Hello,

Our school robotics club needs one mobile home-helper robot for this year's youth contest. Afterwards it goes to a day centre for elderly and disabled people. It should have gripping arms, a tea tray and a turning camera, and take orders by phone or voice.

The rooms are narrow, so it must move off in any direction without turning first. It has to pass an 800 mm doorway, stay under 1 m tall with its arms at rest, and weigh no more than 17 kg, because we carry it to the contest. The floors are dry but up to 7 mm out of true under one wheel, and it must still drive there. At least 0.3 m/s is fine.

It should pick paper cups off the floor and drop them in a bin with 3 litres free. It should also take a cup from the tray and offer it to a seated person, about 700 mm up and 100 mm clear of the robot's front. The cups are 71 mm across the rim, 52 mm at the foot and 87 mm tall. A gripped cup weighs up to 100 g.

The tray should hold eight cups (1 kg in all), keep any spilt drink, and have its rim 700 to 900 mm above the floor. It should look at home in a sitting room. People will lean a hand on the rim, so allow 100 N downwards. The camera should turn through at least 240 degrees.

We charge 11.1 V lithium packs. Please plan for 40 W on average and one hour's running. A stop button must halt everything without dropping a held cup.

A local sign maker will build it. The largest sheet he can cut is 1000 x 800 mm, and there is no money for metal moulds. Pupils will assemble it with hand tools. Materials and bought parts should stay within 1,500 euros.

Regards,
The robotics club

**Design reasoning**

**Moving sideways on a floor that isn't flat**

Moving off in any direction rules out two driven wheels and a castor, which must turn before going sideways. Omni wheels do it without steering, with three or four of them. With the wheels' mid-planes about 303 mm from the middle, three wheels put the tipping edge 152 mm from the centre and four put it 303/√2 = 215 mm away. People will lean on the tray, so I take four, at 90 degrees. The side pair then drives the robot ahead and the other pair drives it sideways.

Four wheels on a stiff base lose contact on an uneven floor, so the rear motor sits in a rocker on a 6 mm pin. Its stop pegs are 118 mm from the pivot and travel 6 mm each way. The wheel is 163.5 mm from the pivot, so it moves 8 mm each way against the 7 asked. A spring fitted at 34 N gives 34 × 118/163.5 = 25 N at the wheel. The weight of the drive brings that to about 30 N.

I count on about 15 kg, or 17 kg with tray and bin loaded. A 12 V gearmotor with 0.5 N m on a 70 mm radius pushes with 7.1 N, so the pair gives 14 N. Rolling at 5 % of 167 N takes 8 N. At 60 rpm a 140 mm wheel runs at 0.44 m/s.

The cost limit decides how the wheels are carried: each hangs straight on its gearbox shaft, with no bearing of its own. With tray and bin loaded a side wheel carries about 50 N. On the outer roller row, 43 mm out, that puts 2.2 N m on the gearbox bush. That is hard on a cheap gearbox. A hand on the tray adds far more, as the check below shows, so neither the wear nor the lean is settled until each wheel has its own bearings.

**A base from flat sheet**

A sign maker is at home with acrylic. One 8 mm plate would flex, so I use the same material as two 4 mm sheets with 105 mm ribs between them. Per millimetre of width that is 2 × 4 × 54.5² = 23,800 mm⁴ against 43. Aluminium discs of the same thickness would add about 4 kg and break the 17 kg limit. The lower disc is 720 mm across, so it fits the cutting bed in one piece and passes the door. Four ribs cross in half laps, and tabs find their slots, which are cut 0.2 mm over. Pupils can cement it square without a jig.

**One cup on the floor, another at 800 mm**

A single arm serving both would stand about 400 mm up and need some 500 mm of reach. With a 0.2 kg hand and a 0.1 kg cup that is 0.3 × 9.81 × 0.5 = 1.5 N m before the arm's own weight. A strong hobby servo stalls at 2.5 N m and I rate it at half, 1.25. Industrial actuators would eat the budget, so there are two short arms.

The low arm reaches 183 + 158 = 341 mm from a shoulder 228 mm up. Hand and cup at full reach take 1.0 N m, and the links and elbow servo add about 0.2, so the 2.5 N m servo is just inside its rating. The elbow needs 0.3 × 9.81 × 0.158 = 0.46 N m against 0.55. Two links straddle the servos, each on a horn at one end and an idler pin at the other, so no servo shaft carries the arm from one side only.

The high arm reaches 281 mm. If its whole 0.35 kg and the cup sat at the grip, the shoulder would need 1.24 N m against 1.25. The wrist needs 0.34 against 0.55. The arm must swing from the tray to straight ahead. A 270 degree servo through 28 and 36 teeth gives 270 × 28/36 = 210 degrees, and gearing it from the side leaves the middle open for the leads. A 6805 ball bearing takes the tilting load. Swinging 0.45 kg at 281 mm up to 90 deg/s in 0.2 s takes 0.28 N m against 0.65.

In each gripper one jaw sits on the servo horn and meshes with its twin. They open to 93 mm low and 83 mm high, for a 71 mm rim. The high servo could crush a paper cup, so the jaws close only until a servo takes 40 % of its stall current. On the low gripper that is 0.18 N m, or 0.18/(2 × 0.07) = 1.3 N on each rubber pad. At a friction of 0.5 the two pads hold 1.3 N, and the cup weighs 1 N.

**A hand on the tray**

Three hot-bent acrylic uprights, 84 × 6 mm, carry shelf and tray. The worst section is at the shelf slot, where 38.8 mm of width remains. With 100 N at a tray screw 62 mm inboard, and no help from the tray, the stress in a single sheet would be 6,200/233 = 27 MPa. Cast acrylic breaks near 70, but the slot's corners can double the stress. So a second 6 mm strip is cemented over each slot, which makes it 6,200/931 = 7 MPa there and leaves 6,200/450 = 14 at the screw holes. The cut edges are annealed before cementing.

The tray has mitred mahogany rails for the sitting room, a plywood lattice under the cups and a lift-out polypropylene pan below. The pan is vacuum formed over one male tool, since a metal mould is ruled out.

**Making one**

For one robot, each process has to work with little or no tooling. Flat pieces are laser cut. Wheel cores, covers, the rocker, gears, camera shells and the battery box are sintered PA12, which allows pockets and hollow arms. The wheel hubs and the swivel's housing and spindle are turned from aluminium, because they need true bores and seats. The arm brackets are 2 and 3 mm aluminium, some bent and some flat. Servos, gearmotors, rollers, bearings, the 4.5 litre bin and the batteries are bought.

The camera turns on two small geared steppers of 0.034 N m. A 0.1 kg head with its centre 10 mm off the axis needs 0.01.

The arms' supply and data leads run outside in spiral wrap, with loops at the joints. The high arm's leads pass up a 10 mm bush in the swivel, where they only twist. All seven servos stalled draw 17.5 A from a 20 A converter.

**Putting it together**

The motors and ribs go on the lower disc first, then the rocker and the wheels. The uprights, with the shelf cemented between them and a strip over each slot, the low-arm foot and the battery box are bolted to the deck before it is cemented down, while their nuts are easy to reach. Electrics, camera, high-arm swivel, tray, and both arms follow. Wheels come off by two set screws. Whatever is cemented between the discs stays there.

**Check against the email**

- Any direction: met.
- Doorway: met, 720 mm at the widest for an 800 mm door.
- Height: met, 912 mm at rest, under the 1,000 allowed.
- Mass: met on paper. The budget is 13.4 kg, but I expect nearer 15, to be weighed. That leaves 17 − 15 = 2 kg for the wheel bearings and arm brakes, which neither figure includes.
- Uneven floor: met, 8 mm. It will not climb a sharp sill, because whichever way it runs, one pair of wheels meets it with 17 mm rollers.
- Speed: met at the pack's 11.1 V, with about 0.33 m/s while each motor of the pair gives 0.28 N m. Near the end of a charge, at 10 V, it drops to just under 0.3, so the controller ends driving at 10.5 V, with 0.33 − 0.44 × 0.6/12 = 0.31: to be tested.
- 100 g per hand: the arms bear it by calculation, with little to spare at both shoulders. The low jaws hold it only if rubber on paper reaches a friction of 0.4: to be tested.
- Floor to bin: to be tested, as a held cup passes close under the shelf's keel.
- Bin: met, about 4.5 litres free where 3 are needed. The battery would lie low in it too, but cups hold dregs, and a wet pack can catch fire. So it has a closed box beside the bin, and its lead leaves under the lid's edge.
- Offering a cup: met, 718 mm up at the grip. With the front sensor's lead looped round the shelf's nose and a 155 mm high link, the cup's near side would be only 77 mm ahead of the robot. So the lead runs down beside the nose and the link is 165 mm long. The cup's middle is then 224 + 165 + 101 = 490 mm ahead of the robot's centre, and its near side 490 − 36 − 350 = 104 mm clear of the front.
- Taking a cup from the tray: partly missed. The level hand reaches only the front row. May the cups it offers always stand there?
- Tray: eight cups fit, the pan holds over 2 litres, and the rim is at 810 mm, between 700 and 900. Met. Whether it looks at home in the sitting room is for the day centre to judge.
- 100 N lean: missed at the wheels. The uprights with their strips bear it by calculation, but a side wheel can then carry about 140 N, which puts 6 N m on its gearbox bush. If the shaft fails, whoever leans falls, so each wheel needs ball bearings of its own. Their seats, the brackets that carry them and their weight are to be worked out. The robot doesn't tip: the tray's corner is 288 − 215 = 73 mm outside the tipping edge, so 100 N there gives 7 N m against 147 × 0.215 = 32 from its own weight.
- Camera: met, 270 degrees of turn against 240. The arm's posts cross the picture, the voice box blocks the view behind, and the floor under the low gripper is out of sight, so picking is steered by eye.
- Running time: 11.1 V × 5.2 Ah = 58 Wh, or 1.4 hours at 40 W. Ending at 10.5 V leaves some of that unused, and the hour needs 40/58 = 69 % of it. That and the 40 W are to be tested. The 7.4 V logic pack and the camera's 5 V power bank can't be charged as 11.1 V packs. Can the club charge those too?
- Stop: it cuts the wheels' supply and the arms' data, while the servos stay powered and hold. It cuts the camera's 5 V too, which costs the picture, because its two small motors would otherwise run on. To be tested. The arms have no brakes, and a forgotten one could fall on someone if the main switch cut the battery at once. So the switch works a relay, which the controller holds until both arms are parked. After a stop they can't park, so the robot then calls for someone to hold them, and cuts off a minute later. This is to be tested as well. If nobody comes, the arms still fall, with any cup they hold. That stays open: the joints that lift and the jaws need brakes, which are yet to be chosen and drawn.
- Phone and voice: the hardware is there. The firmware must also keep the arms off the frame. To be tested.
- Sheet size and metal moulds: met. The largest piece, 720 mm across, fits a 1000 x 800 mm sheet, and no piece made for this robot needs a metal mould.
- Assembly with hand tools: to be tested. The swivel's bearing is a press fit and needs a vice.
- Cost: not costed. Hobby servos and laser-cut sheet serve it. It must be priced, wheel bearings and arm brakes included, before anything is ordered.

The model below doesn't have the wheel bearings or the arm brakes yet, and I won't release it without them.

design.py (build123d, millimetres) builds the pieces and their assembly, and ends with product, the parts list, where each made piece names the folder of its shop programs. Its other words: bodies: what moves as one, the first standing still; joins: how the copies of a body hold; joints: a tree, each at 0 in the pose drawn; lifted: off the floor for this move; stops: copies that meet at the end of a range; couples: gears, screws, belts and cables; followers: pushed along until they touch; rolls: how it runs on the floor; springs: their two ends; cables: drawn only; order: each copy with the way it comes from, and how far; show: about six seconds of the product at work; along: threaded on before the wire is fixed; carries: the load of its use; yearly: how many are made in a year; spec: the ratings, loads, sizes and flows of such a product; drives: what moves each axis; tools: tool points with their payload. Part 1 of 5:

FILE: design.py
"""Steins 2.0: a home helper on four omni wheels, with a low arm, a high arm, a tea tray and a pan-tilt camera."""
import math
from contextlib import contextmanager
from math import acos, asin, atan2, cos, degrees, radians, sin, sqrt, tan

from build123d import *


# ---- Holes and fits
M2_CLEAR, M3_CLEAR, M4_CLEAR = 2.4, 3.5, 4.5
PILOT_22, PILOT_29 = 1.7, 2.3  # for tapping screws 2.2 and 2.9
SINK_D = 6.8  # countersink for ISO 10642 M3
SLOT_PLAY, GLUE_PLAY = 0.2, 0.1
PRINT_PLAY, EPOXY_PLAY = 0.3, 0.4  # sintered faces stray by 0.3
LEAD_IN, TAB_LEAD_IN = 0.5, 1
NUT_H, LOCK_NUT_H = {2: 1.6, 3: 2.4}, {3: 4, 4: 5}  # ISO 4032, ISO 10511
WASHER_D, WASHER_T = 9, 0.8  # ISO 7093 M3, ISO 7089 M4
STANDOFF_THREAD = 8
SEAM = 0.4  # width and depth of a joint line on a bought unit

# ---- Base
DISC_D, DISC_T, DISC_Z = 720, 4, 42
NOTCH_R, NOTCH_W = 282, 166
DECK_D, DECK_FLAT, DECK_T = 640, 302, 4
RIB_AT, RIB_L, RIB_H, RIB_T = 122, 556, 105, 5
RIB_TABS, TAB_L = (-215, -60, 60, 215), 30
WIRE_HOLE_D, RIB_HOLE_Z = 16, 24
DECK_HOLE_AT = (100, -78)
DISC_TOP = DISC_Z + DISC_T
DECK_Z = DISC_TOP + RIB_H
DECK_TOP = DECK_Z + DECK_T
MARKER_AT, MARKER = (-42, -289), (18, 26, 0.5)

# ---- Wheel drives: 37 mm gearmotor with six M3 on a 31 circle and a 6 mm D shaft
DRIVE_ANGLES = {"front": -90, "right": 0, "rear": 90, "left": 180}
MOTOR_R, MOTOR_OFFSET, MOTOR_RING = 270, 7, 31
GEARBOX_D, GEARBOX_L, CAN_D, CAN_L = 37, 27, 36, 50
MOTOR_BOSS_D, MOTOR_BOSS_H = 12, 6
SHAFT_D, SHAFT_L, SHAFT_FLAT, SHAFT_FLAT_L = 6, 21, 2.5, 12
MOTOR_PLATE_W, MOTOR_PLATE_T, MOTOR_TAB_L = 60, 5, 24
STRAP_R, STRAP_W, STRAP_L, STRAP_T = 222, 24, 92, 1.5
STRAP_HOLES = [(x, y) for x in (-6, 6) for y in (-38, 38)]
PACKING_W, PACKING_L, PACKING_T = 40, 100, 6

# ---- Rear drive: it rides on a sprung rocker, so that all four wheels bear on an uneven floor; places along it run from the pivot
ROCKER_R, ROCKER_W, ROCKER_LUG_D, ROCKER_BAR_T = 140, 60, 16, 7
ROCKER_TUBE_D, ROCKER_BORE, ROCKER_TUBE_X, ROCKER_NOSE_X = 44, 38, 55, 107
ROCKER_VENTS, ROCKER_VENT_D, ROCKER_ROOM = (66, 81, 96), 11, 1.5
GUIDE_X, GUIDE_T, GUIDE_FOOT_W, GUIDE_TAB_L = 118, 5, 100, 12
BUMP_PEG_D, BUMP_PEG_SPAN = 10, 68
SPRING_D, SPRING_WIRE, SPRING_COILS, SPRING_FREE, SPRING_L = 18, 1.5, 8, 60, 36  # 34 N as fitted, which gives 30 N under the wheel
SPRING_PEG_D, SPRING_PEG_H = 13, 7
ROCKER_WINDOW_X, ROCKER_PLAY = 35, 0.4

# ---- Omni wheel; heights run along the shaft from the gearbox's face
WHEEL_D, WHEEL_TURN = 140, -5
ROLLERS, ROLLER_D, ROLLER_L = 14, 17, 19
AXLE_D, AXLE_L = 3, 24.6
ROW_Z, ROW_GAP, COVER_T = 24, 19, 6.5
SPOKE_R, RECESS_R, RECESS = 67, 45, 3
WINDOW_R, WINDOW_D, WHEEL_BOLT_R = 32, 19, 20
CORE_BOSS_R, CORE_WEB = 25, 5
CLOCK_PEGS, CLOCK_PEG_D, CLOCK_PEG_H = [(-49, 0), (49, 0)], 3, 2.5  # they line up the halves of the roller pockets
CLOCK_SLOT_L = 4.1  # one peg sits in a hole of the cover, the other in a slot that points at it
HUB_Z, HUB_NECK_D, HUB_FLANGE_D, HUB_FLANGE_T, HUB_SPIGOT_D = 7, 18, 48, 6, 20
SET_SCREW_Z, SET_SCREWS = 11.3, {90: SHAFT_FLAT, -30: SHAFT_D / 2}  # M4, by angle and tip: one on the flat, one on the round
AXLE_Z = WHEEL_D / 2
ROLLER_R = (WHEEL_D - ROLLER_D) / 2
STAGGER = 90 / ROLLERS
WEB_IN, WEB_OUT = ROW_Z - COVER_T + RECESS, ROW_Z + ROW_GAP + COVER_T - RECESS

# ---- Uprights, shelf and ledges
PANEL_X, PANEL_Y = 250, -75
REAR_PANEL_Y = 215
PANEL_W, PANEL_T, PANEL_TOP, FOOT_L = 84, 6, 774, 78
PANEL_BOLT_Y, FOOT_BOLTS = 22, (29, 59)
UPRIGHT_STRIP = (-14, 30)  # from the shelf's underside: above the power board's screws and below the stop button
LEDGE_TOP, LEDGE_L, LEDGE_H, LEDGE_BOLT_Z = 740, 100, 37, 716
SHELF_TOP, SHELF_T, SHELF_TAB_W, SHELF_TAB_X = 550, 5, 45, 295
NOSE_Y, NOSE_W, NOSE_TAB_Y, NOSE_TAB_W, SHELF_KNEE_X = -307, 94, -344, 70, 215
SHELF_HOLE_AT, SHELF_HOLE_D, GROMMET_BORE, GROMMET_LIP = (160, -14), 25, 20, 2
KEEL_NOSE_Y, KEEL_H, KEEL_T, KEEL_TABS = -305, 35, 6, (-280, -150, 0, 120)
KEEL_END_H, CROSS_RIB_FLAT, CROSS_RIB_TABS = 12, 30, (-110, 110)  # keel and cross rib end in the uprights
SHELF_Z = SHELF_TOP - SHELF_T

# ---- Tea tray
TRAY_L, TRAY_W, TRAY_H, TRAY_Y = 426, 300, 65, 45
RAIL_WALL, RAIL_FLANGE, RAIL_FLANGE_T = 20, 44, 14
TRAY_BORDER, REBATE_AT, LATTICE_DROP, LATTICE_T = 33, 37, 5, 4
GROOVE_AT, FLOOR_DROP, FLOOR_T = 15, 56, 3
TRAY_FOOT_L, TRAY_FOOT_H = 60, 5
DOWEL_AT, DOWEL_DROP, DOWEL_START = 26, 7, 12
LATTICE_PITCH, LATTICE_EYE, LATTICE_EYES = 24, 17, (13, 8)
PAD, PAD_AT, TRAY_BUFFER_D = (32, 30, 5), (214, -88), 18
TRAY_SCREW_IN, TRAY_SCREW_X, TRAY_SCREW_DEPTH = 12, 188, 16
PAN_T, PAN_WALL, PAN_DEPTH, PAN_DRAFT, PAN_CORNER, PAN_PLAY = 1.2, 0.9, 40, 5, 14, 1  # the drip pan lifts out under the lattice
LATTICE = (TRAY_L - 2 * REBATE_AT - 1, TRAY_W - 2 * REBATE_AT - 1)
REBATE_DROP = LATTICE_DROP + LATTICE_T + PAN_T
TRAY_SCREW_Y = (TRAY_Y - TRAY_W / 2 + TRAY_SCREW_IN, TRAY_Y + TRAY_W / 2 - TRAY_SCREW_IN)
LEDGE_SCREW_Y = PANEL_Y - TRAY_SCREW_Y[0]
TRAY_TOP = LEDGE_TOP + PAD[2] + TRAY_H
CUP_FOOT_D, CUP_RIM_D, CUP_H, CUP_WALL, CUP_BEAD_R = 52, 71, 87, 0.5, 1.25
CUP_AT = (103, 52)  # a spare cup: the level hand serves the tray's front row, to 230 from the swivel

# ---- Bin, and the battery in a closed box beside it
BIN_AT, BIN_FLOOR, BIN_MOUTH, BIN_RIM, BIN_H, BIN_WALL = (48, 48), (204, 155), (229, 184), (245, 200), 133, 1.5
BIN_LIP, BIN_SKIRT, BIN_RIBS, BIN_RIB_H = 5, 10, (-84, -78, 78, 84), 2
BATTERY, BATTERY_AT = (130, 65, 58), (-162, 40)
BATTERY_BOX, BATTERY_BOX_WALL, BATTERY_BOX_FLOOR = (138, 73, 75), 2, 3
BATTERY_BOX_EARS, BATTERY_BOX_BOLTS = (20, 97), [(0, -42.5), (0, 42.5)]
BATTERY_NOTCH, BATTERY_LID_SKIRT = (8, 14), 4  # the lead leaves by the notch, under the lid's skirt
BATTERY_CAP, BATTERY_CAP_AT = (58, 24, 12), (22, 12)
CAP_RECESS, CAP_STUD_PITCH = (34, 10, 2), 8
BATTERY_PLUG, BATTERY_PLUG_AT, BATTERY_PLUG_BOLTS = (16, 28, 10), (40, 140), [(-12.5, 0), (12.5, 0)]  # XT60, dry under the shelf
BIN_CUP_X, BIN_CUP_LEAN = 36, 40
HOOK_PAD = (50, 25, 2)
BUMPER_D, BUMPER_H, BUMPERS = 10, 3, [(x, y) for x in (-80, 80) for y in (-55, 55)]  # they keep the bin from sliding

# ---- Servos: length, width, over the ears, ear holes (along, across, size), case above and below the ears' seat, axis from the end, collar (size, height), spline, the lead's boot
STANDARD = dict(length=40.4, width=20, ears=54.5, along=49.5, across=10, hole=4.4, up=10, down=26.7, axis=10.1, collar=13, collar_h=1.6, spline=5.9, boot=2)
MICRO = dict(length=22.8, width=12.2, ears=32.3, along=27.8, across=0, hole=2.2, up=6.8, down=15.9, axis=6.1, collar=11.6, collar_h=4, spline=5.9, boot=0)  # it takes the standard 25-tooth horn
EAR_T, HORN_Z, HORN_D, HORN_T, HORN_BOLT_R, HORN_PILOT_D = 2.5, 16.6, 20, 3, 7, 6
REAR_BOSS_D, REAR_BOSS_H = 12, 2
LEAD_Z, BOOT_W, BOOT_H, WINDOW_PLAY = 4.5, 4.4, 3.4, 0.5  # the lead leaves this far above the case's bottom
LEAD_NOTCH_W = 5

# ---- Grippers; z runs from the palm toward the jaws, y along the jaws
JAW_MODULE, JAW_TEETH, JAW_T, JAW_HUB_R = 2, 18, 5, 12
GRIP_Y, PAD_R, JAW_INNER_R, JAW_OUTER_R, JAW_NECK = 58, 26.5, 29.5, 38.5, 11
LOW_GRIP_Y = 70  # the low jaws are longer, so that a held cup clears the gripper plate
REACH = {"High": GRIP_Y, "Low": LOW_GRIP_Y}
JAW_ARC, PAD_ARC, JAW_SHUT, JAW_OPEN = (-45, 78), (-30, 84), {"High": -2, "Low": -1.75}, 26  # 0 to 83 between the rubber tips, and to 93 on the low arm
PIVOT_D, JAW_POST_D, PIVOT_PLAY, END_PLAY = 6, 9, 0.3, 0.5
JAW_PLAY = 0.05  # of the post in the idler jaw's reamed eye
JAW_X = JAW_MODULE * JAW_TEETH / 2

# ---- Low arm
LOW_SHOULDER, LOW_LINK_L, LOW_LINK_ANGLE = (-245, 228), 183, 28
LOW_LINK_W, LOW_LINK_T, LOW_LINK_END_R = 24, 4, 14
STAND_X, STAND_T, STAND_W, STAND_OVER = 1, 6, 68, 11
LOW_FOOT, LOW_FOOT_BOLTS = (56, 84, 5), [(x, y) for x in (-18, 18) for y in (-30, 20)]
IDLER_GAP, IDLER_D, IDLER_BORE, SPACER_D = 5.3, 11, 3.2, 6
LOW_MODULE_AT = 56
LOW_DIP = -4  # the shoulder's angle at which a held cup swings under the keel
SHEET_T, BEND_R = 2, 2  # the aluminium brackets
PLATE_EDGE, PLATE_ANGLE, PLATE_X = (-50, 378), 53, 19
PLATE_W, PLATE_Y, TONGUE_X, TONGUE_Y = 74, (-17, 30), (-2, 14), -49
FLANGE_Y, FLANGE_BOLT_X, FLANGE_BOLTS = (-48, -24), 7.5, (-42, -30)
PLATE_POSTS, PLATE_POST_L, LOW_PALM_T = [(-31, -12), (31, -12), (0, 23)], 25, 3
FEELER_AT = (31, -30)
TAIL_W, TAIL_R, TAIL_ANGLE, STRIKER_HOLE = 8, 29, 12, 4
STRIKE_AT, STRIKE_ANGLE = 13, 9  # on the feeler's lever, which switches at 7.5 degrees and bottoms at 10.5
LEFT_LINK_X = STAND_X - HORN_Z
RIGHT_LINK_X = STAND_X + STANDARD["down"] + IDLER_GAP
FOREARM_X = RIGHT_LINK_X - HORN_Z
LOW_ELBOW = (LOW_SHOULDER[0] + LOW_LINK_L * cos(radians(LOW_LINK_ANGLE)), LOW_SHOULDER[1] + LOW_LINK_L * sin(radians(LOW_LINK_ANGLE)))

# ---- High arm
POST_D, POST_L, POSTS = 6, 155, [(x, y) for x in (-52, 52) for y in (-262, -150)]
POST_THREAD = 10
TOP_PLATE_W, TOP_PLATE_Y, TOP_PLATE_T = 132, (-272, -135), 5
SWIVEL_AT, SWIVEL_MODULE, GEAR_TEETH, PINION_TEETH, GEAR_T = (-20, -228), 1.5, 36, 28, 10
SWIVEL_BEARING_BORE, SWIVEL_BEARING_D, SWIVEL_BEARING_W = 25, 37, 7  # bearing 6805
HOUSING_D, HOUSING_LIP_D, HOUSING_FLANGE_D, HOUSING_FLANGE_T, HOUSING_BOLT_R = 41, 34, 62, 3, 26.5
SPINDLE_BORE, SPINDLE_L, SPINDLE_COLLAR_D, SPINDLE_COLLAR_T, SPINDLE_BOLT_R = 12, 5.5, 28, 1, 9.5
LINER_BORE, LINER_L = 10, 10  # the leads pass through this bush in the spindle
BEARING_PRESS, LINER_PRESS = 0.01, 0.04
GEAR_PILOT_H, GEAR_BOSS_H = 2, 4
CARRIER_T, CARRIER_DROP, PINION_T, PINION_WEB, PINION_SKIRT = 3, 25, 7, 3, 4
CARRIER_WING_X, CARRIER_WING = 16, 23  # the pillars keep fingers from the gears' mesh
RED_T, RING_AT, RING_D, RING_HOLE_D = 3, (-60, -264), 76, 46
RED_X, RED_Y, RED_TAIL, RED_TONGUE = (-40, 26), (-278, -198), (-86, -236), (56, -258, -204)
SHOULDER_PLATE_X, SHOULDER_PLATE_W, SHOULDER_PLATE_OVER = -3, 64, 12
ANGLE_W, ANGLE_H, ANGLE_L, ANGLE_GAP = 14, 44, 25, 26
ANGLE_FOOT_BOLTS, ANGLE_BACK_BOLTS = (10, 19), (11, 37)
HIGH_SHOULDER, HIGH_LINK_L, HIGH_LINK_ANGLE = (-232, 775), 165, 46
HIGH_LINK_W, HIGH_LINK_T, HIGH_LINK_ENDS = 30, 5, (24, 20)
HIGH_LINK_SLOTS, HIGH_LINK_SLOT_W = ((22, 68), (76, 112)), 14
HAND_PITCH, HAND_X, HAND_REACH, HAND_DROP = -9, -10, 43, 37.4
CHEEK_T, CHEEK_R, CHEEK_BOLTS = 4, 14, [(-8, -14), (8, -14)]
PALM_W, PALM_END, PALM_FIN_Y, PALM_FIN_H = 32, 59, 50, 30
PALM_BEND_Y, PALM_CUP_R = 30, 40  # the palm is cut back this far round the cup's axis
HIGH_MODULE_AT = (44, -231)
TOP_PLATE_Z = SHELF_TOP + POST_L
RED_Z = TOP_PLATE_Z + TOP_PLATE_T + HOUSING_FLANGE_T + SPINDLE_COLLAR_T
PINION_AT = (SWIVEL_AT[0], SWIVEL_AT[1] + SWIVEL_MODULE * (GEAR_TEETH + PINION_TEETH) / 2)
HIGH_LINK_X = SHOULDER_PLATE_X + HORN_Z
CHEEK_X = HIGH_LINK_X - EAR_T + HORN_Z
PALM_FIN_X = HAND_X - CHEEK_X + SHEET_T
HIGH_WRIST = (HIGH_SHOULDER[0] + HIGH_LINK_L * cos(radians(HIGH_LINK_ANGLE)), HIGH_SHOULDER[1] + HIGH_LINK_L * sin(radians(HIGH_LINK_ANGLE)))

# ---- Arm modules
MODULE, MODULE_WALL, MODULE_BOLT_X, MODULE_BOARD = (64, 34, 25), 2, 12, (56, 24)
MODULE_WINDOW, MODULE_HATCH = (20, 16.5, 6), (12, 23)  # width, height and sill of the window for a 15 x 15 MSTB plug
BOARD_T, BOARD_Z, BOARD_HOLE = 1.6, 5, 3.2
MODULE_INLET, MODULE_OUTLETS = (-18.5, 0), [(22.5, y) for y in (-7.5, -2.5, 2.5, 7.5)]

# ---- Camera
CAMERA_AT, CAMERA_WALL, CAMERA_BASE_H, CAMERA_TILT = (-6, -234), 2, 38, 18
BASE_PROFILE = [(49, 0), (50, 8), (48.5, 20), (46, 29), (42.5, CAMERA_BASE_H)]
BASE_COVER_R, BASE_COVER_T, BASE_BOLT_R, BASE_BOLT_ANGLES, BASE_PAD_H = 46.6, 2.5, 42, (0, 180, 270), 5
CAMERA_MOUNTS = [(-28, -22), (28, -22)]
NECK_D, NECK_BEARING_D, NECK_BEARING_W, PAN_MOTOR_Z = 15, 24, 5, 26  # bearing 6802
PAN_BOARD_R, PAN_BOARD_Y, PAN_BOARD_Z, PAN_BOARD_BOLTS = 43, 8, 6.5, [(-35, 13), (35, 13)]
BASE_WIRE_AT = (-22, 14)
PAN_RANGE, PAN_STOP_R, PAN_STOP_D, PAN_STOP_H, PAN_STOP_ANGLE = 135, 34, 4, 3.5, 143  # the yoke meets a peg 2 degrees past its range
SKIRT_R, SKIRT_TOP_R, SKIRT_TOP, SKIRT_GAP = 42, 34, 50, 0.6
HEAD_Z, HEAD_R, HEAD_W, HEAD_HUB_R, HEAD_INSIDE = 85, 34, 48, 26, 20.5
SNOUT_R, SNOUT_Z, FACE_R, FACE_T = 23.5, 28, 21, 1.5
EAR_R, EAR_IN, EAR_OUT, TRUNNION_D = 19, 24.6, 44, 12
ARM_BOLTS, ARM_WIRE_X = [(-28.5, -9), (-28.5, 9)], 29
HEAD_BOLTS = [(-8, -26.3), (-8, 26.3)]
LAMP_RING_R, LAMP_BOARD_Z, LAMP_BOARD_R, LAMP_BOLT_R, LENS_D, LENS_BOLT_R = 15.5, 17, 23, 20.5, 14, 10
LAMP_BOLT_ANGLE, LENS_BOLT_ANGLE = 75, 15
PAN_PLUGS = {"supply": (0, 35), "pan": (22, 17.5), "tilt": (-22, 17.5), "head": (-15, 32)}
LAMP_PLUG = (-7.2, 7.2)
COVER_ROOM = 0.6  # round the tilt stepper's wire cover

# ---- On and under the shelf
WHITE_BOX, WHITE_BOX_Y, WHITE_T, WHITE_LIFT, WHITE_TAB = (180, 175, 83), 17.5, 3, 25, 40
WHITE_POSTS = [(-70, -50), (-70, 85), (70, 85), (70, 10)]
WHITE_WIRE_AT = (-24, 35)
SPEAKER_AT, VOICE_AT, VOICE_HOLES, LISTEN_AT = (-25, 20), (45, -10), 36, (18, -2)
CASE, CASE_AT, CASE_WALL = (136, 72, 20), (76, -56), 2
CASE_GATE, CASE_SILL, LID_EAVES, LID_POST_D = 30, 6, 1, 9
CONTROL_BOARD, CONTROL_BOLTS = (128, 64), [(x, y) for x in (-59, 59) for y in (-27, 27)]
FRONT_PLUGS = {"logic": -40, "camera": -28, "status": -16, "low arm": -6, "high arm": 4, "left": 17, "front": 31, "right": 45}  # along the board's edge
VOICE_PLUG, MOTOR_PLUGS, PLUG_HALF_W = -12, (4, 17, 30, 43), 7  # on the rear edge
POWER_BOARD, POWER_Z, POWER_STANDOFF, POWER_BOLTS = (80, 50), 506, 10, [(x, y) for x in (-35, 35) for y in (-20, 20)]
POWER_PLUGS = {"battery": (-26, -8), "main": (-16, 11), "stop": (29, 8), "wheels": (12, -12), "servos": (-11, -15), "status": (27, -12)}
CONVERTER, CONVERTER_AT, CONVERTER_DROP, CONVERTER_BOLTS = (40, 50), (175, -74), 25, [(-15, 17), (15, -17)]
CONVERTER_IN, CONVERTER_OUT = (6, -20), (-6, 20)
SLEEVE_D, SLEEVE_BORE, SLEEVE_L = 9, 5.6, 26
TIE_W, TIE_T, TIE_HEAD, TIE_ROOM, HIGH_TIE_AT, LOW_TIE_AT = 2.5, 1, (5, 3.6, 4.7), 4, 72, 135
POST_TIE_Z, LEFT_TIES_AT = 668, (146, 128)
PLATE_TIE_X, PLATE_TIE_WEB = -22, 6
MAIN_BOX, MAIN_SWITCH_AT, MAIN_BOLT_X = (32, 24, 22), (176, -108), 8
STOP_Z = 600  # the mushroom button faces out of the rear upright
SENSOR_X, FRONT_SENSOR_AT, SENSOR_BOLTS = 281, (-10, -330), [(-6, -16), (-6, 16)]
POWER_BANK, POWER_BANK_AT, BANK_PAD_Y = (58, 145, 22), (-149, -70), 10
BANK_EDGE_R, BANK_CAP_T = 9, 2
LOGIC_PACK, LOGIC_PACK_AT = (70, 37, 19), (-14, -116)

# ---- Standard units: stop button for a 22.3 hole, geared stepper 28BYJ-48, lever microswitch, loudspeaker, dowel
STOP_D, STOP_HOLE, STOP_THREAD_L = 22, 22.3, 13  # threaded body
STOP_COLLAR_D, STOP_COLLAR_H, STOP_NUT_H = 29.5, 11, 6
STOP_HEAD_D, STOP_HEAD_H, STOP_RISE, STOP_STEM_D = 40, 19, 39, 18
STOP_BLOCK, STOP_DEEP, STOP_WIRE_Z = (38, 10), 47, -39  # contact block
STEPPER_CAN = 28  # can diameter
STEPPER_CAN_H = 19  # can height behind the ears' face
STEPPER_OFFSET = 8  # shaft axis from the can's centre
STEPPER_EAR_PITCH = 35  # between the two screw holes
STEPPER_WIDTH = 42  # width over the ears
STEPPER_EAR_W = 7  # ear width
STEPPER_EAR_T = 0.8  # ear thickness
STEPPER_HOLE = 4.2  # screw hole
STEPPER_BOSS = 9  # diameter of the shaft's boss
STEPPER_BOSS_H = 1.5  # height of the boss
STEPPER_SHAFT = 5  # shaft diameter
STEPPER_SHAFT_L = 10  # shaft end from the ears' face
STEPPER_FLATS = 3  # across the shaft's two flats
STEPPER_FLATS_L = 6  # length of the flats
STEPPER_BOX_W = 14.6  # width of the wire cover
STEPPER_BOX_OUT = 17  # wire cover's outer face from the can's centre
FEELER_HX = -8.6  # lever's hinge along x
FEELER_HY = 7.6  # lever's hinge above the mounting holes
FEELER_REACH = 16  # lever's length from its hinge
FEELER_LIFT = 12.5  # lever's slope at rest
FEELER_WIDE = 3.6  # lever width
FEELER_ROLLER = 0  # roller diameter, 0 for a plain lever
FEELER_RISE = 0  # roller's axis above the lever
FEELER_L = 19.8  # case length
FEELER_H = 10.2  # case height
FEELER_T = 6.4  # case thickness
FEELER_BELOW = 2.9  # mounting holes above the case's foot
FEELER_PITCH = 9.5  # between the mounting holes
FEELER_HOLE = 2.35  # mounting hole
FEELER_PX = -2.5  # plunger from the middle, along x
FEELER_PD = 2  # plunger diameter
FEELER_TX = [-8, 0.8, 8]  # terminals along x
FEELER_TERM_W = 3.2  # terminal width
FEELER_TERM_L = 6.4  # terminal length
FEELER_TERM_T = 0.5  # terminal thickness
FEELER_EYE = 1.6  # hole in the terminal, 0 for none
SPEAKER_D = 57  # outside diameter
SPEAKER_H = 17  # depth over all
SPEAKER_RIM = 3.5  # width of the gasket on the rim
SPEAKER_RIM_H = 1  # gasket thickness
SPEAKER_TRAY = 9  # basket depth, rim to floor
SPEAKER_FLOOR = 45  # diameter of the basket's floor
SPEAKER_CUP = 29  # magnet cup diameter
SPEAKER_VENT = 6  # vents in the floor
DOWEL_D = 6  # diameter, and the drill's
DOWEL_L = 30  # length
DOWEL_FLUTES = 12  # glue flutes round the dowel (0: plain)
DOWEL_FLUTE_R = 0.4  # radius of a flute, which is also its depth
DOWEL_CHAMFER = 1  # chamfer at both ends

BOTTOM = (Align.CENTER, Align.CENTER, Align.MIN)
TOP = (Align.CENTER, Align.CENTER, Align.MAX)


# ================================================================ Shared features
def polar(radius, angle, centre=(0, 0)):
    return centre[0] + radius * cos(radians(angle)), centre[1] + radius * sin(radians(angle))


def frame(origin, x, z):
    return Plane(origin, x_dir=x, z_dir=z).location


def seen_from_above(place, points):
    """Where points of a placed piece lie in the product's plan."""
    return [tuple((place * Pos(*p)).position)[:2] for p in points]


def shifted(centre, points):
    return [(centre[0] + x, centre[1] + y) for x, y in points]


def holes(points, diameter):
    with Locations(*points):
        Circle(diameter / 2, mode=Mode.SUBTRACT)


def block(x0, x1, y0, y1, radius=0, mode=Mode.ADD):
    with Locations(((x0 + x1) / 2, (y0 + y1) / 2)):
        if radius:
            RectangleRounded(abs(x1 - x0), abs(y1 - y0), radius, mode=mode)
        else:
            Rectangle(abs(x1 - x0), abs(y1 - y0), mode=mode)


def outline(points, mode=Mode.ADD):
    """A polygon, whichever way round its corners are given."""
    area = sum(a[0] * b[1] - b[0] * a[1] for a, b in zip(points, points[1:] + points[:1]))
    Polygon(*(points if area > 0 else points[::-1]), align=None, mode=mode)


def tab(width, height):
    """A rectangle whose corners are chamfered to find their slots."""
    x, y, c = width / 2, height / 2, TAB_LEAD_IN
    half = [(x - c, -y), (x, c - y), (x, y - c), (x - c, y)]
    outline(half + [(-a, -b) for a, b in half])


def pegs(points, diameter, z0, z1, mode=Mode.ADD):
    with Locations(*[(x, y, z0) for x, y in points]):
        Cylinder(diameter / 2, z1 - z0, align=BOTTOM, mode=mode)


def bores(points, diameter, z0, z1):
    pegs(points, diameter, z0, z1, Mode.SUBTRACT)


def servo_ears(servo):
    middle = servo["axis"] - servo["length"] / 2
    return [(middle + a * servo["along"] / 2, y) for a in (-1, 1) for y in sorted({-servo["across"] / 2, servo["across"] / 2})]


def servo_seat(servo, hole, notch=False):
    """Window and ear holes for a servo whose axis is at the origin; where it goes in bottom first, a notch lets boot and lead through."""
    with Locations((servo["axis"] - servo["length"] / 2, 0)):
        Rectangle(servo["length"] + WINDOW_PLAY, servo["width"] + WINDOW_PLAY, mode=Mode.SUBTRACT)
    if notch:
        with Locations((servo["axis"], 0)):
            SlotCenterToCenter(2 * servo["boot"], LEAD_NOTCH_W, mode=Mode.SUBTRACT)
    holes(servo_ears(servo), hole)


def horn_bolts(count=4):
    return [polar(HORN_BOLT_R, 90 + 360 / count * k) for k in range(count)]


def horn_seat(count=4):
    holes([(0, 0)], HORN_PILOT_D)
    holes(horn_bolts(count), M3_CLEAR)


def gear_outline(module, teeth, angles, backlash):
    """A root disc with involute teeth at these angles, 20 degrees pressure angle."""
    pitch = module * teeth / 2
    base, root, tip = pitch * cos(radians(20)), pitch - 1.25 * module, pitch + module
    involute = lambda r: degrees(tan(acos(base / r)) - acos(base / r))
    half = lambda r: 90 / teeth - degrees(backlash / 4 / pitch) + involute(pitch) - involute(max(r, base))
    radii = (max(base, root + 0.3), pitch, tip)
    with BuildSketch() as gear:
        Circle(root)
        for angle in angles:
            flanks = [[polar(r, angle + side * half(r)) for r in radii] for side in (-1, 1)]
            feet = [polar(root - 0.5, angle + side * half(radii[0])) for side in (-1, 1)]
            with BuildLine():
                Polyline(flanks[1][0], feet[1], feet[0], flanks[0][0])
                ThreePointArc(*flanks[0])
                Line(flanks[0][2], flanks[1][2])
                ThreePointArc(*flanks[1][::-1])
            make_face()
    return gear.sketch


def angle_section(leg_x, leg_y, thickness, radius):
    """A bent angle with its heel at the origin and its legs along +x and +y."""
    with BuildSketch() as section:
        outline([(0, 0), (leg_x, 0), (leg_x, thickness), (thickness, thickness), (thickness, leg_y), (0, leg_y)])
        fillet(section.vertices().sort_by_distance((thickness, thickness, 0))[0], radius)
        fillet(section.vertices().sort_by_distance((0, 0, 0))[0], radius + thickness)
    return section.sketch


def sinks(points, z):
    """Countersinks in a face that looks up."""
    with Locations(*[(x, y, z) for x, y in points]):
        Cone(M3_CLEAR / 2, SINK_D / 2, (SINK_D - M3_CLEAR) / 2, align=TOP, mode=Mode.SUBTRACT)


# ================================================================ Places that several pieces share
DRIVES = {name: Rot(0, 0, angle) for name, angle in DRIVE_ANGLES.items()}
FIXED_DRIVES = {side: place for side, place in DRIVES.items() if side != "rear"}
MOUNTS = {side: "base" if side in FIXED_DRIVES else "rocker" for side in DRIVES}
PANELS = [Pos(PANEL_X, PANEL_Y, 0), Pos(-PANEL_X, PANEL_Y, 0) * Rot(0, 0, 180), Pos(0, REAR_PANEL_Y, 0) * Rot(0, 0, 90)]
FOOT_HOLES = [(-x, y) for x in FOOT_BOLTS for y in (-PANEL_BOLT_Y, PANEL_BOLT_Y)]
MOTOR_HOLES = [polar(MOTOR_RING / 2, a, (0, -MOTOR_OFFSET)) for a in (30, 150, 210, 330)]
WHEEL_BOLTS = [polar(WHEEL_BOLT_R, 120 * k) for k in range(3)]
LOW_STAND_Y = LOW_SHOULDER[0] + STANDARD["axis"] - STANDARD["length"] / 2
LOW_FOOT_AT = (STAND_X + STAND_T / 2, LOW_STAND_Y)
SENSORS = [Pos(SENSOR_X, PANEL_Y, SHELF_TOP), Pos(-SENSOR_X, PANEL_Y, SHELF_TOP) * Rot(0, 0, 180), Pos(*FRONT_SENSOR_AT, SHELF_TOP) * Rot(0, 0, -90)]
POWER = frame((PANEL_X - PANEL_T / 2 - POWER_STANDOFF, PANEL_Y, POWER_Z), (0, -1, 0), (-1, 0, 0))
STEP_DOWN = Pos(*CONVERTER_AT, SHELF_Z - CONVERTER_DROP) * Rot(180, 0, 0)
MAIN_BOLTS = [(-MAIN_BOLT_X, 0), (MAIN_BOLT_X, 0)]
CARRIER_BOLTS = [(CARRIER_WING_X, -CARRIER_WING), (CARRIER_WING_X, CARRIER_WING)]
CARRIER = Pos(*PINION_AT, TOP_PLATE_Z - CARRIER_DROP) * Rot(0, 0, -90)
SPINDLE_BOLTS = [polar(SPINDLE_BOLT_R, 60 + 120 * k) for k in range(3)]
HOUSING_BOLTS = [polar(HOUSING_BOLT_R, 30 + 120 * k) for k in range(3)]
SHOULDER_PLATE_Y = HIGH_SHOULDER[0] + STANDARD["axis"] - STANDARD["length"] / 2
ROCKER_Z = DISC_TOP + ANGLE_BACK_BOLTS[0]
ROCKER = DRIVES["rear"] * Pos(ROCKER_R, MOTOR_OFFSET, ROCKER_Z)
ROCKER_MOTOR = Pos(MOTOR_R - ROCKER_R, -MOTOR_OFFSET, AXLE_Z - ROCKER_Z) * frame((0, 0, 0), (0, 0, 1), (1, 0, 0))
ROCKER_PIN_L = ROCKER_W + 2 * END_PLAY
ROCKER_BRACKETS = [ROCKER * Rot(0, 0, angle) * Pos(ROCKER_PIN_L / 2, 0, DISC_TOP - ROCKER_Z) for angle in (90, -90)]
ROCKER_TRAVEL = ROCKER_Z - DISC_TOP - BUMP_PEG_D / 2  # of the pegs, down to the disc and up to the guide
ROCKER_SWING = degrees(asin(ROCKER_TRAVEL / GUIDE_X))  # 8 each way at the wheel
SPRING_Z = AXLE_Z + ROCKER_TUBE_D / 2 - ROCKER_Z
GUIDE_TABS = (-(GUIDE_FOOT_W - GUIDE_TAB_L) / 2, (GUIDE_FOOT_W - GUIDE_TAB_L) / 2)
ANGLE_FEET = [(x, 0) for x in ANGLE_FOOT_BOLTS]
ANGLE_YS = (SHOULDER_PLATE_Y - ANGLE_GAP / 2, SHOULDER_PLATE_Y + ANGLE_GAP / 2)
MODULE_BOLTS = [(-MODULE_BOLT_X, 0), (MODULE_BOLT_X, 0)]
HIGH_MODULE = Pos(*HIGH_MODULE_AT, RED_Z + RED_T) * Rot(0, 0, 90)
RED_THREADS = [(SHOULDER_PLATE_X + x, y) for x in ANGLE_FOOT_BOLTS for y in ANGLE_YS] + seen_from_above(HIGH_MODULE, MODULE_BOLTS)
SHOULDER_THREADS = servo_ears(STANDARD) + [(y - HIGH_SHOULDER[0], RED_Z + RED_T + z - HIGH_SHOULDER[1]) for y in ANGLE_YS for z in ANGLE_BACK_BOLTS]
LOW_GRIPPER = Pos(PLATE_X, *PLATE_EDGE) * Rot(PLATE_ANGLE, 0, 0) * Pos(0, -PLATE_Y[0], -PLATE_POST_L - SHEET_T)
STEPPER_HOLES = [(x * STEPPER_EAR_PITCH / 2, -STEPPER_OFFSET) for x in (-1, 1)]
BASE_BOLTS = [polar(BASE_BOLT_R, a) for a in BASE_BOLT_ANGLES]
LAMP_BOLTS = [polar(LAMP_BOLT_R, LAMP_BOLT_ANGLE + a) for a in (0, 180)]
LENS_BOLTS = [polar(LENS_BOLT_R, LENS_BOLT_ANGLE + a) for a in (0, 180)]
FEELER_BOLTS = [(-FEELER_PITCH / 2, 0), (FEELER_PITCH / 2, 0)]
VOICE_BOLTS = [(0, -VOICE_HOLES / 2), (0, VOICE_HOLES / 2)]


# ================================================================ Base
def base_slots():
    """Slots for the tabs of ribs and motor plates, alike in both discs."""
    with PolarLocations(0, 4):
        with Locations(*[(RIB_AT, y) for y in RIB_TABS]):
            Rectangle(RIB_T + SLOT_PLAY, TAB_L + SLOT_PLAY, mode=Mode.SUBTRACT)
    with Locations(*FIXED_DRIVES.values()):
        with Locations((MOTOR_R + MOTOR_PLATE_T / 2, MOTOR_OFFSET)):
            Rectangle(MOTOR_PLATE_T + SLOT_PLAY, MOTOR_TAB_L + SLOT_PLAY, mode=Mode.SUBTRACT)


def make_lower_disc():
    with BuildPart() as disc:
        with BuildSketch():
            Circle(DISC_D / 2)
            with PolarLocations(0, 4):
                block(NOTCH_R, DISC_D, -NOTCH_W / 2, NOTCH_W / 2, 4, Mode.SUBTRACT)
            with Locations(*FIXED_DRIVES.values()):
                holes(shifted((STRAP_R, MOTOR_OFFSET), STRAP_HOLES), M3_CLEAR)
            with Locations(DRIVES["rear"] * Pos(ROCKER_R, MOTOR_OFFSET)):  # the rocker dips through this window
                block(ROCKER_WINDOW_X, DISC_D / 2, -ROCKER_TUBE_D / 2 - ROCKER_ROOM, ROCKER_TUBE_D / 2 + ROCKER_ROOM, 4, Mode.SUBTRACT)
                with Locations(*[(GUIDE_X, y) for y in GUIDE_TABS]):
                    Rectangle(GUIDE_T + SLOT_PLAY, GUIDE_TAB_L + SLOT_PLAY, mode=Mode.SUBTRACT)
            holes([p for bracket in ROCKER_BRACKETS for p in seen_from_above(bracket, ANGLE_FEET)], M3_CLEAR)
            base_slots()
        extrude(amount=DISC_T)
    return disc.part


def make_deck():
    with BuildPart() as deck:
        with BuildSketch():
            Circle(DECK_D / 2)
            Rectangle(2 * DECK_FLAT, 2 * DECK_FLAT, mode=Mode.INTERSECT)
            base_slots()
            with Locations(DRIVES["rear"] * Pos(ROCKER_R + GUIDE_X, MOTOR_OFFSET)):
                Rectangle(GUIDE_T + SLOT_PLAY, MOTOR_TAB_L + SLOT_PLAY, mode=Mode.SUBTRACT)
            holes([p for panel in PANELS for p in seen_from_above(panel, FOOT_HOLES)], M4_CLEAR)
            holes(shifted(LOW_FOOT_AT, LOW_FOOT_BOLTS), M3_CLEAR)
            holes(shifted(BATTERY_AT, BATTERY_BOX_BOLTS), M3_CLEAR)
            holes([DECK_HOLE_AT], WIRE_HOLE_D)
        extrude(amount=DECK_T)
    return deck.part


def make_rib():
    with BuildPart() as rib:
        with BuildSketch():
            Rectangle(RIB_L, RIB_H)
            with Locations(*[(x, 0) for x in RIB_TABS]):
                tab(TAB_L, RIB_H + 2 * DISC_T)
            with Locations((-RIB_AT, RIB_H / 2), (RIB_AT, RIB_H / 2)):  # cross laps
                Rectangle(RIB_T + SLOT_PLAY, RIB_H + SLOT_PLAY, mode=Mode.SUBTRACT)
            holes([(0, y * (RIB_H / 2 - RIB_HOLE_Z)) for y in (-1, 1)], WIRE_HOLE_D)
        extrude(amount=RIB_T)
    return rib.part


def make_marker():
    with BuildPart() as marker:
        Box(*MARKER, align=BOTTOM)
    return marker.part


def make_motor_plate():
    """The origin is on the shaft, x points up."""
    low, high = DISC_TOP - AXLE_Z, DECK_Z - AXLE_Z
    with BuildPart() as plate:
        with BuildSketch():
            with Locations((0, -MOTOR_OFFSET)):
                block(low, high, -MOTOR_PLATE_W / 2, MOTOR_PLATE_W / 2)
                with Locations(((low + high) / 2, 0)):
                    tab(RIB_H + DISC_T + DECK_T, MOTOR_TAB_L)
            holes([(0, 0)], MOTOR_BOSS_D + 0.5)
            holes(MOTOR_HOLES, M3_CLEAR)
        extrude(amount=MOTOR_PLATE_T)
    return plate.part


def make_motor_packing():
    with BuildPart() as packing:
        with BuildSketch():
            RectangleRounded(PACKING_W, PACKING_L, 2)
            holes(STRAP_HOLES, M4_CLEAR)
        extrude(amount=PACKING_T)
    return packing.part


def make_motor_strap():
    r = (CAN_D + STRAP_T) / 2
    facet, top = r * tan(radians(22.5)), CAN_D / 2 + r
    half = [(STRAP_L / 2, STRAP_T / 2), (r, STRAP_T / 2), (r, CAN_D / 2 + facet), (facet, top)]
    with BuildPart() as strap:
        with BuildSketch(Plane.YZ):
            with BuildLine():
                FilletPolyline(*half, *[(-y, z) for y, z in half[::-1]], radius=1.5 * STRAP_T)
            trace(line_width=STRAP_T)
        extrude(amount=STRAP_W / 2, both=True)
        bores(STRAP_HOLES, M3_CLEAR, 0, STRAP_T)
    return strap.part


def make_rocker():
    """A tube round the motor, on two bars. The origin is on the pivot, x points outward."""
    face, axis, half = MOTOR_R - ROCKER_R, AXLE_Z - ROCKER_Z, ROCKER_TUBE_D / 2
    along_motor, across = Plane((0, 0, axis), x_dir=(0, 1, 0), z_dir=(1, 0, 0)), Rot(90, 0, 0)
    with BuildPart() as rocker:
        with BuildSketch(Plane.XZ):  # bars
            block(0, ROCKER_NOSE_X, -ROCKER_LUG_D / 2, ROCKER_LUG_D / 2)
        extrude(amount=half, both=True)
        with Locations(across):
            Cylinder(ROCKER_LUG_D / 2, ROCKER_W)
        with BuildSketch():
            block(-ROCKER_LUG_D, ROCKER_TUBE_X, ROCKER_BAR_T - half, half - ROCKER_BAR_T, 4)
        extrude(amount=ROCKER_LUG_D, both=True, mode=Mode.SUBTRACT)
        with BuildSketch(along_motor.offset(ROCKER_TUBE_X)):
            Circle(half - 0.5)
        extrude(amount=ROCKER_NOSE_X - ROCKER_TUBE_X)
        with BuildSketch(along_motor.offset(ROCKER_NOSE_X)):
            RectangleRounded(ROCKER_TUBE_D, ROCKER_TUBE_D, 8)
        extrude(amount=face + MOTOR_PLATE_T - ROCKER_NOSE_X)
        with Locations(Pos(GUIDE_X, 0, 0) * across):
            Cylinder(BUMP_PEG_D / 2, BUMP_PEG_SPAN)
        pegs([(GUIDE_X, 0)], SPRING_PEG_D, SPRING_Z, SPRING_Z + SPRING_PEG_H)
        chamfer(rocker.edges().group_by(Axis.Z)[-1], 1)
        with BuildSketch(along_motor.offset(face)):
            Circle(ROCKER_BORE / 2)
        extrude(amount=-face - ROCKER_LUG_D, mode=Mode.SUBTRACT)
        bores([(x, 0) for x in ROCKER_VENTS], ROCKER_VENT_D, axis - half, axis + half)
        with Locations(across):
            Cylinder((PIVOT_D + ROCKER_PLAY) / 2, ROCKER_W, mode=Mode.SUBTRACT)
        with Locations(ROCKER_MOTOR):
            bores([(0, 0)], MOTOR_BOSS_D + 0.5, 0, MOTOR_PLATE_T)
            bores(MOTOR_HOLES, M3_CLEAR, 0, MOTOR_PLATE_T)
    return rocker.part


def make_rocker_pin():
    return tapped_rod(PIVOT_D, ROCKER_PIN_L)


def make_rocker_guide():
    """It straddles the rocker between the discs, seats the spring and stops the pegs. The origin is at the pivot's height."""
    low, high, seat = DISC_TOP - ROCKER_Z, DECK_Z - ROCKER_Z, SPRING_Z + SPRING_L
    pegs_w, nose_w, spring_w = (size / 2 + ROCKER_ROOM for size in (BUMP_PEG_SPAN, ROCKER_TUBE_D, SPRING_D))
    stop, roof = ROCKER_TRAVEL + BUMP_PEG_D / 2, SPRING_Z + ROCKER_TRAVEL + ROCKER_ROOM
    half = [(GUIDE_FOOT_W / 2, low), (GUIDE_FOOT_W / 2, stop + 10), (MOTOR_TAB_L, high)]
    with BuildPart() as guide:
        with BuildSketch():
            outline(half + [(-y, z) for y, z in half[::-1]])
            for width, top in ((pegs_w, stop), (nose_w, roof)):
                block(-width, width, low - DISC_T, top, 2, Mode.SUBTRACT)
            block(-spring_w, spring_w, low, seat, mode=Mode.SUBTRACT)
            with Locations(*[(y, low) for y in GUIDE_TABS]):
                tab(GUIDE_TAB_L, 2 * DISC_T)
            with Locations((0, high)):
                tab(MOTOR_TAB_L, 2 * DECK_T)
            with Locations((0, seat)):
                tab(SPRING_PEG_D, 2 * SPRING_PEG_H)
        extrude(amount=GUIDE_T)
    return guide.part


def make_gearmotor():
    centre, end = [(0, -MOTOR_OFFSET)], -GEARBOX_L - CAN_L
    with BuildPart() as motor:
        pegs(centre, CAN_D, end, -GEARBOX_L)
        fillet(motor.edges().group_by(Axis.Z)[0], 2)
        pegs(centre, GEARBOX_D, -GEARBOX_L, 0)
        chamfer(motor.edges().group_by(Axis.Z)[-1], LEAD_IN)
        for z, diameter in ((end + 4, CAN_D), (3 - GEARBOX_L, GEARBOX_D)):  # seams of the end cap and the gearbox's cover
            with BuildSketch(Plane.XY.offset(z)):
                with Locations(*centre):
                    Circle(diameter / 2 + 1)
                    Circle(diameter / 2 - SEAM, mode=Mode.SUBTRACT)
            extrude(amount=SEAM, mode=Mode.SUBTRACT)
        pegs(centre, 11, end - 3, end)  # rear bearing
        pegs([(0, 0)], MOTOR_BOSS_D, 0, MOTOR_BOSS_H)
        with Locations((-12, -MOTOR_OFFSET, end), (12, -MOTOR_OFFSET, end)):
            Box(0.6, 3, 6, align=TOP)  # terminals
        bores([polar(MOTOR_RING / 2, 30 + 60 * k, centre[0]) for k in range(6)], 3, -5, 0)
        bores([(0, 0)], SHAFT_D + 0.06, -MOTOR_BOSS_H, MOTOR_BOSS_H)
    return motor.part


def make_gearmotor_shaft():
    with BuildPart() as shaft:
        pegs([(0, 0)], SHAFT_D - 0.02, 0.1 - MOTOR_BOSS_H, SHAFT_L)
        chamfer(shaft.edges().group_by(Axis.Z)[-1], LEAD_IN)
        with Locations((0, SHAFT_FLAT + SHAFT_D / 2, SHAFT_L)):
            Box(SHAFT_D, SHAFT_D, SHAFT_FLAT_L, align=TOP, mode=Mode.SUBTRACT)
    return shaft.part

# ================================================================ Omni wheel
HUB_PROFILE = [(HUB_NECK_D / 2 - LEAD_IN, HUB_Z), (HUB_NECK_D / 2, HUB_Z + LEAD_IN), (HUB_NECK_D / 2, WEB_IN - HUB_FLANGE_T),
               (HUB_FLANGE_D / 2 - LEAD_IN, WEB_IN - HUB_FLANGE_T), (HUB_FLANGE_D / 2, WEB_IN - HUB_FLANGE_T + LEAD_IN),
               (HUB_FLANGE_D / 2, WEB_IN - LEAD_IN), (HUB_FLANGE_D / 2 - LEAD_IN, WEB_IN), (HUB_SPIGOT_D / 2, WEB_IN),
               (HUB_SPIGOT_D / 2, WEB_OUT - LEAD_IN), (HUB_SPIGOT_D / 2 - LEAD_IN, WEB_OUT)]


def set_screw_place(angle):
    return Pos(0, 0, SET_SCREW_Z) * Rot(0, 0, angle) * Rot(0, 90, 0)


def make_wheel_hub():
    bore = SHAFT_D / 2
    with BuildPart() as hub:
        with BuildSketch(Plane.XZ):
            outline(HUB_PROFILE + [(bore, WEB_OUT), (bore, HUB_Z + LEAD_IN), (bore + LEAD_IN, HUB_Z)])
        revolve(axis=Axis.Z)
        bores(WHEEL_BOLTS, 4, WEB_IN - HUB_FLANGE_T, WEB_IN)  # M4
        with Locations(*[set_screw_place(angle) for angle in SET_SCREWS]):
            Cylinder(2, HUB_NECK_D / 2, align=BOTTOM, mode=Mode.SUBTRACT)  # M4 set screws
    return hub.part


def roller_places(z, phase):
    return [Rot(0, 0, phase + 360 / ROLLERS * k) * Pos(ROLLER_R, 0, z) * Rot(90, 0, 0) for k in range(ROLLERS)]


def roller_seats(z, phase):
    """Pockets and axle seats of one row of rollers."""
    with Locations(*roller_places(z, phase)):
        Box(ROLLER_D + 1.4, ROLLER_D + 1.4, ROLLER_L + 1, mode=Mode.SUBTRACT)
        Cylinder(AXLE_D / 2 + 0.2, AXLE_L + 0.8, mode=Mode.SUBTRACT)


def wheel_holes(z0, z1):
    bores([(0, 0)], HUB_SPIGOT_D + 0.3, z0, z1)
    bores([polar(WHEEL_BOLT_R, 60 * k) for k in range(6)], M4_CLEAR, z0, z1)
    bores([polar(WINDOW_R, 30 + 60 * k) for k in range(6)], WINDOW_D, z0, z1)


def make_wheel_cover():
    with BuildPart() as cover:
        pegs([(0, 0)], 2 * SPOKE_R, 0, COVER_T)
        fillet(cover.edges().group_by(Axis.Z)[-1], 3.5)
        with Locations((0, 0, COVER_T)):
            Cone(RECESS_R - 1, RECESS_R, RECESS, align=TOP, mode=Mode.SUBTRACT)
        roller_seats(0, STAGGER)
        wheel_holes(0, COVER_T)
        width, depth = CLOCK_PEG_D + PRINT_PLAY, CLOCK_PEG_H + 0.5
        bores(CLOCK_PEGS[:1], width, 0, depth)
        with BuildSketch():
            with Locations(CLOCK_PEGS[1]):
                SlotOverall(CLOCK_SLOT_L, width)
        extrude(amount=depth, mode=Mode.SUBTRACT)
    return cover.part


def make_wheel_core():
    h, waist, web = ROW_GAP / 2, ROLLER_R - ROLLER_D / 2 - 1.2, CORE_WEB / 2
    half = [(0, h), (CORE_BOSS_R, h), (CORE_BOSS_R, web), (RECESS_R + 2, web), (RECESS_R + 2, h), (SPOKE_R, h),
            (SPOKE_R, h - COVER_T + 2), (SPOKE_R - 2, h - COVER_T), (waist, h - COVER_T)]
    with BuildPart() as core:
        with BuildSketch(Plane.XZ):
            outline(half + [(r, -z) for r, z in half[::-1]])
        revolve(axis=Axis.Z)
        roller_seats(h, STAGGER)
        roller_seats(-h, -STAGGER)
        wheel_holes(-h, h)
        pegs(CLOCK_PEGS, CLOCK_PEG_D, -h - CLOCK_PEG_H, h + CLOCK_PEG_H)
        levels = core.edges().group_by(Axis.Z)
        chamfer(levels[0] + levels[-1], LEAD_IN)
    return core.part


def make_roller():
    """A rubber barrel whose crown lies on the wheel's circle; its brass tube turns on the steel axle."""
    end_r = sqrt((WHEEL_D / 2) ** 2 - (ROLLER_L / 2) ** 2) - ROLLER_R
    half = [(end_r, ROLLER_L / 2), (AXLE_D / 2, ROLLER_L / 2), (AXLE_D / 2, AXLE_L / 2), (0, AXLE_L / 2)]
    with BuildPart() as roller:
        with BuildSketch(Plane.XZ):
            with BuildLine():
                ThreePointArc((end_r, -ROLLER_L / 2), (ROLLER_D / 2, 0), half[0])
                Polyline(*half, *[(r, -z) for r, z in half[::-1]])
            make_face()
        revolve(axis=Axis.Z)
    return roller.part


# ================================================================ Frame
def make_upright(board_bolts=(), stop_hole=False):
    """The origin is on the floor, under the upright's middle; x points outward."""
    heel = Plane((PANEL_T / 2, 0, DECK_TOP), x_dir=(-1, 0, 0), z_dir=(0, 1, 0))
    with BuildPart() as upright:
        extrude(heel * angle_section(FOOT_L + PANEL_T / 2, PANEL_TOP - DECK_TOP, PANEL_T, PANEL_T), amount=PANEL_W / 2, both=True)
        bores(FOOT_HOLES, M4_CLEAR, DECK_TOP, DECK_TOP + PANEL_T)
        with BuildSketch(Plane.YZ):
            with Locations((0, SHELF_Z + SHELF_T / 2)):
                Rectangle(SHELF_TAB_W + SLOT_PLAY, SHELF_T + SLOT_PLAY)
            with Locations((0, SHELF_Z - KEEL_END_H / 2)):
                Rectangle(KEEL_T + SLOT_PLAY, KEEL_END_H + SLOT_PLAY)
            if stop_hole:
                with Locations((0, STOP_Z)):
                    Circle(STOP_HOLE / 2)
            with Locations((-PANEL_BOLT_Y, LEDGE_BOLT_Z), (PANEL_BOLT_Y, LEDGE_BOLT_Z)):
                Circle(M4_CLEAR / 2)
            for point in shifted((0, POWER_Z), board_bolts):
                with Locations(point):
                    Circle(M3_CLEAR / 2)
        extrude(amount=PANEL_T, both=True, mode=Mode.SUBTRACT)
    return upright.part


def make_right_upright():
    return make_upright(POWER_BOLTS)


def make_rear_upright():
    return make_upright(stop_hole=True)


def make_upright_strip():
    """It doubles an upright round the shelf's tab. The origin is at the height of the shelf's underside."""
    with BuildPart() as strip:
        with BuildSketch():
            block(-PANEL_W / 2, PANEL_W / 2, *UPRIGHT_STRIP)
            with Locations((0, SHELF_T / 2)):
                Rectangle(SHELF_TAB_W + SLOT_PLAY, SHELF_T + SLOT_PLAY, mode=Mode.SUBTRACT)
        extrude(amount=PANEL_T)
    return strip.part


def make_ledge(screw_x=TRAY_SCREW_X - PANEL_X):
    heel = Plane((0, 0, 0), x_dir=(-1, 0, 0), z_dir=(0, -1, 0))
    with BuildPart() as ledge:
        extrude(heel * angle_section(LEDGE_L, LEDGE_H, PANEL_T, PANEL_T), amount=PANEL_W / 2, both=True)
        with BuildSketch(Plane.YZ):
            with Locations(*[(y, LEDGE_BOLT_Z - LEDGE_TOP) for y in (-PANEL_BOLT_Y, PANEL_BOLT_Y)]):
                Circle(M4_CLEAR / 2)
        extrude(amount=-PANEL_T, mode=Mode.SUBTRACT)
        bores([(screw_x + PANEL_T / 2, y) for y in (-LEDGE_SCREW_Y, LEDGE_SCREW_Y)], M4_CLEAR, -PANEL_T, 0)
    return ledge.part


def make_rear_ledge():
    return make_ledge(TRAY_SCREW_Y[1] - REAR_PANEL_Y)


def make_shelf():
    inner, back, tab = PANEL_X - PANEL_T / 2, REAR_PANEL_Y - PANEL_T / 2, SHELF_TAB_W / 2
    half = [(NOSE_TAB_W / 2, NOSE_TAB_Y), (NOSE_TAB_W / 2, NOSE_Y), (NOSE_W / 2, NOSE_Y), (SHELF_KNEE_X, PANEL_Y - tab - 6),
            (inner, PANEL_Y - tab - 6), (inner, PANEL_Y - tab), (SHELF_TAB_X, PANEL_Y - tab), (SHELF_TAB_X, PANEL_Y + tab),
            (inner, PANEL_Y + tab), (inner, PANEL_Y + tab + 8), (PANEL_W / 2, back), (tab, back), (tab, back + 2 * PANEL_T)]
    screws = (POSTS + WHITE_POSTS + shifted(CAMERA_AT, CAMERA_MOUNTS) + shifted(CASE_AT, CONTROL_BOLTS)
              + seen_from_above(STEP_DOWN, CONVERTER_BOLTS) + shifted(MAIN_SWITCH_AT, MAIN_BOLTS) + shifted(BATTERY_PLUG_AT, BATTERY_PLUG_BOLTS)
              + [p for s in SENSORS for p in seen_from_above(s, SENSOR_BOLTS)])
    with BuildPart() as shelf:
        with BuildSketch():
            outline(half + [(-x, y) for x, y in half[::-1]])
            with Locations(*[(0, y) for y in KEEL_TABS]):
                Rectangle(KEEL_T + SLOT_PLAY, TAB_L + SLOT_PLAY, mode=Mode.SUBTRACT)
            with Locations(*[(x, PANEL_Y) for x in CROSS_RIB_TABS]):
                Rectangle(TAB_L + SLOT_PLAY, KEEL_T + SLOT_PLAY, mode=Mode.SUBTRACT)
            holes(screws, M3_CLEAR)
            holes([SHELF_HOLE_AT], SHELF_HOLE_D)
        extrude(amount=SHELF_T)
    return shelf.part


def shelf_beam(underside, tabs, lap):
    """A beam under the shelf, with tabs into it and a cross lap about that point."""
    with BuildPart() as beam:
        with BuildSketch():
            outline([(underside[0][0], 0), *underside, (underside[-1][0], 0)])
            with Locations(*[(x, 0) for x in tabs]):
                tab(TAB_L, 2 * SHELF_T)
            with Locations(lap):
                Rectangle(KEEL_T + SLOT_PLAY, KEEL_H + SLOT_PLAY, mode=Mode.SUBTRACT)
        extrude(amount=KEEL_T)
    return beam.part


def make_keel():
    """It hangs over the cross rib, and the rear upright holds its tail down; its lap is on the pressed side."""
    tail = [(REAR_PANEL_Y + side * PANEL_T / 2, -KEEL_END_H) for side in (-1, 1)]
    return shelf_beam([(KEEL_NOSE_Y, -KEEL_H), (0, -KEEL_H), *tail], KEEL_TABS, (PANEL_Y, -KEEL_H))


def make_cross_rib():
    half = [(CROSS_RIB_FLAT, -KEEL_H)] + [(PANEL_X + side * PANEL_T / 2, -KEEL_END_H) for side in (-1, 1)]
    return shelf_beam([(-x, z) for x, z in half[::-1]] + half, CROSS_RIB_TABS, (0, 0))
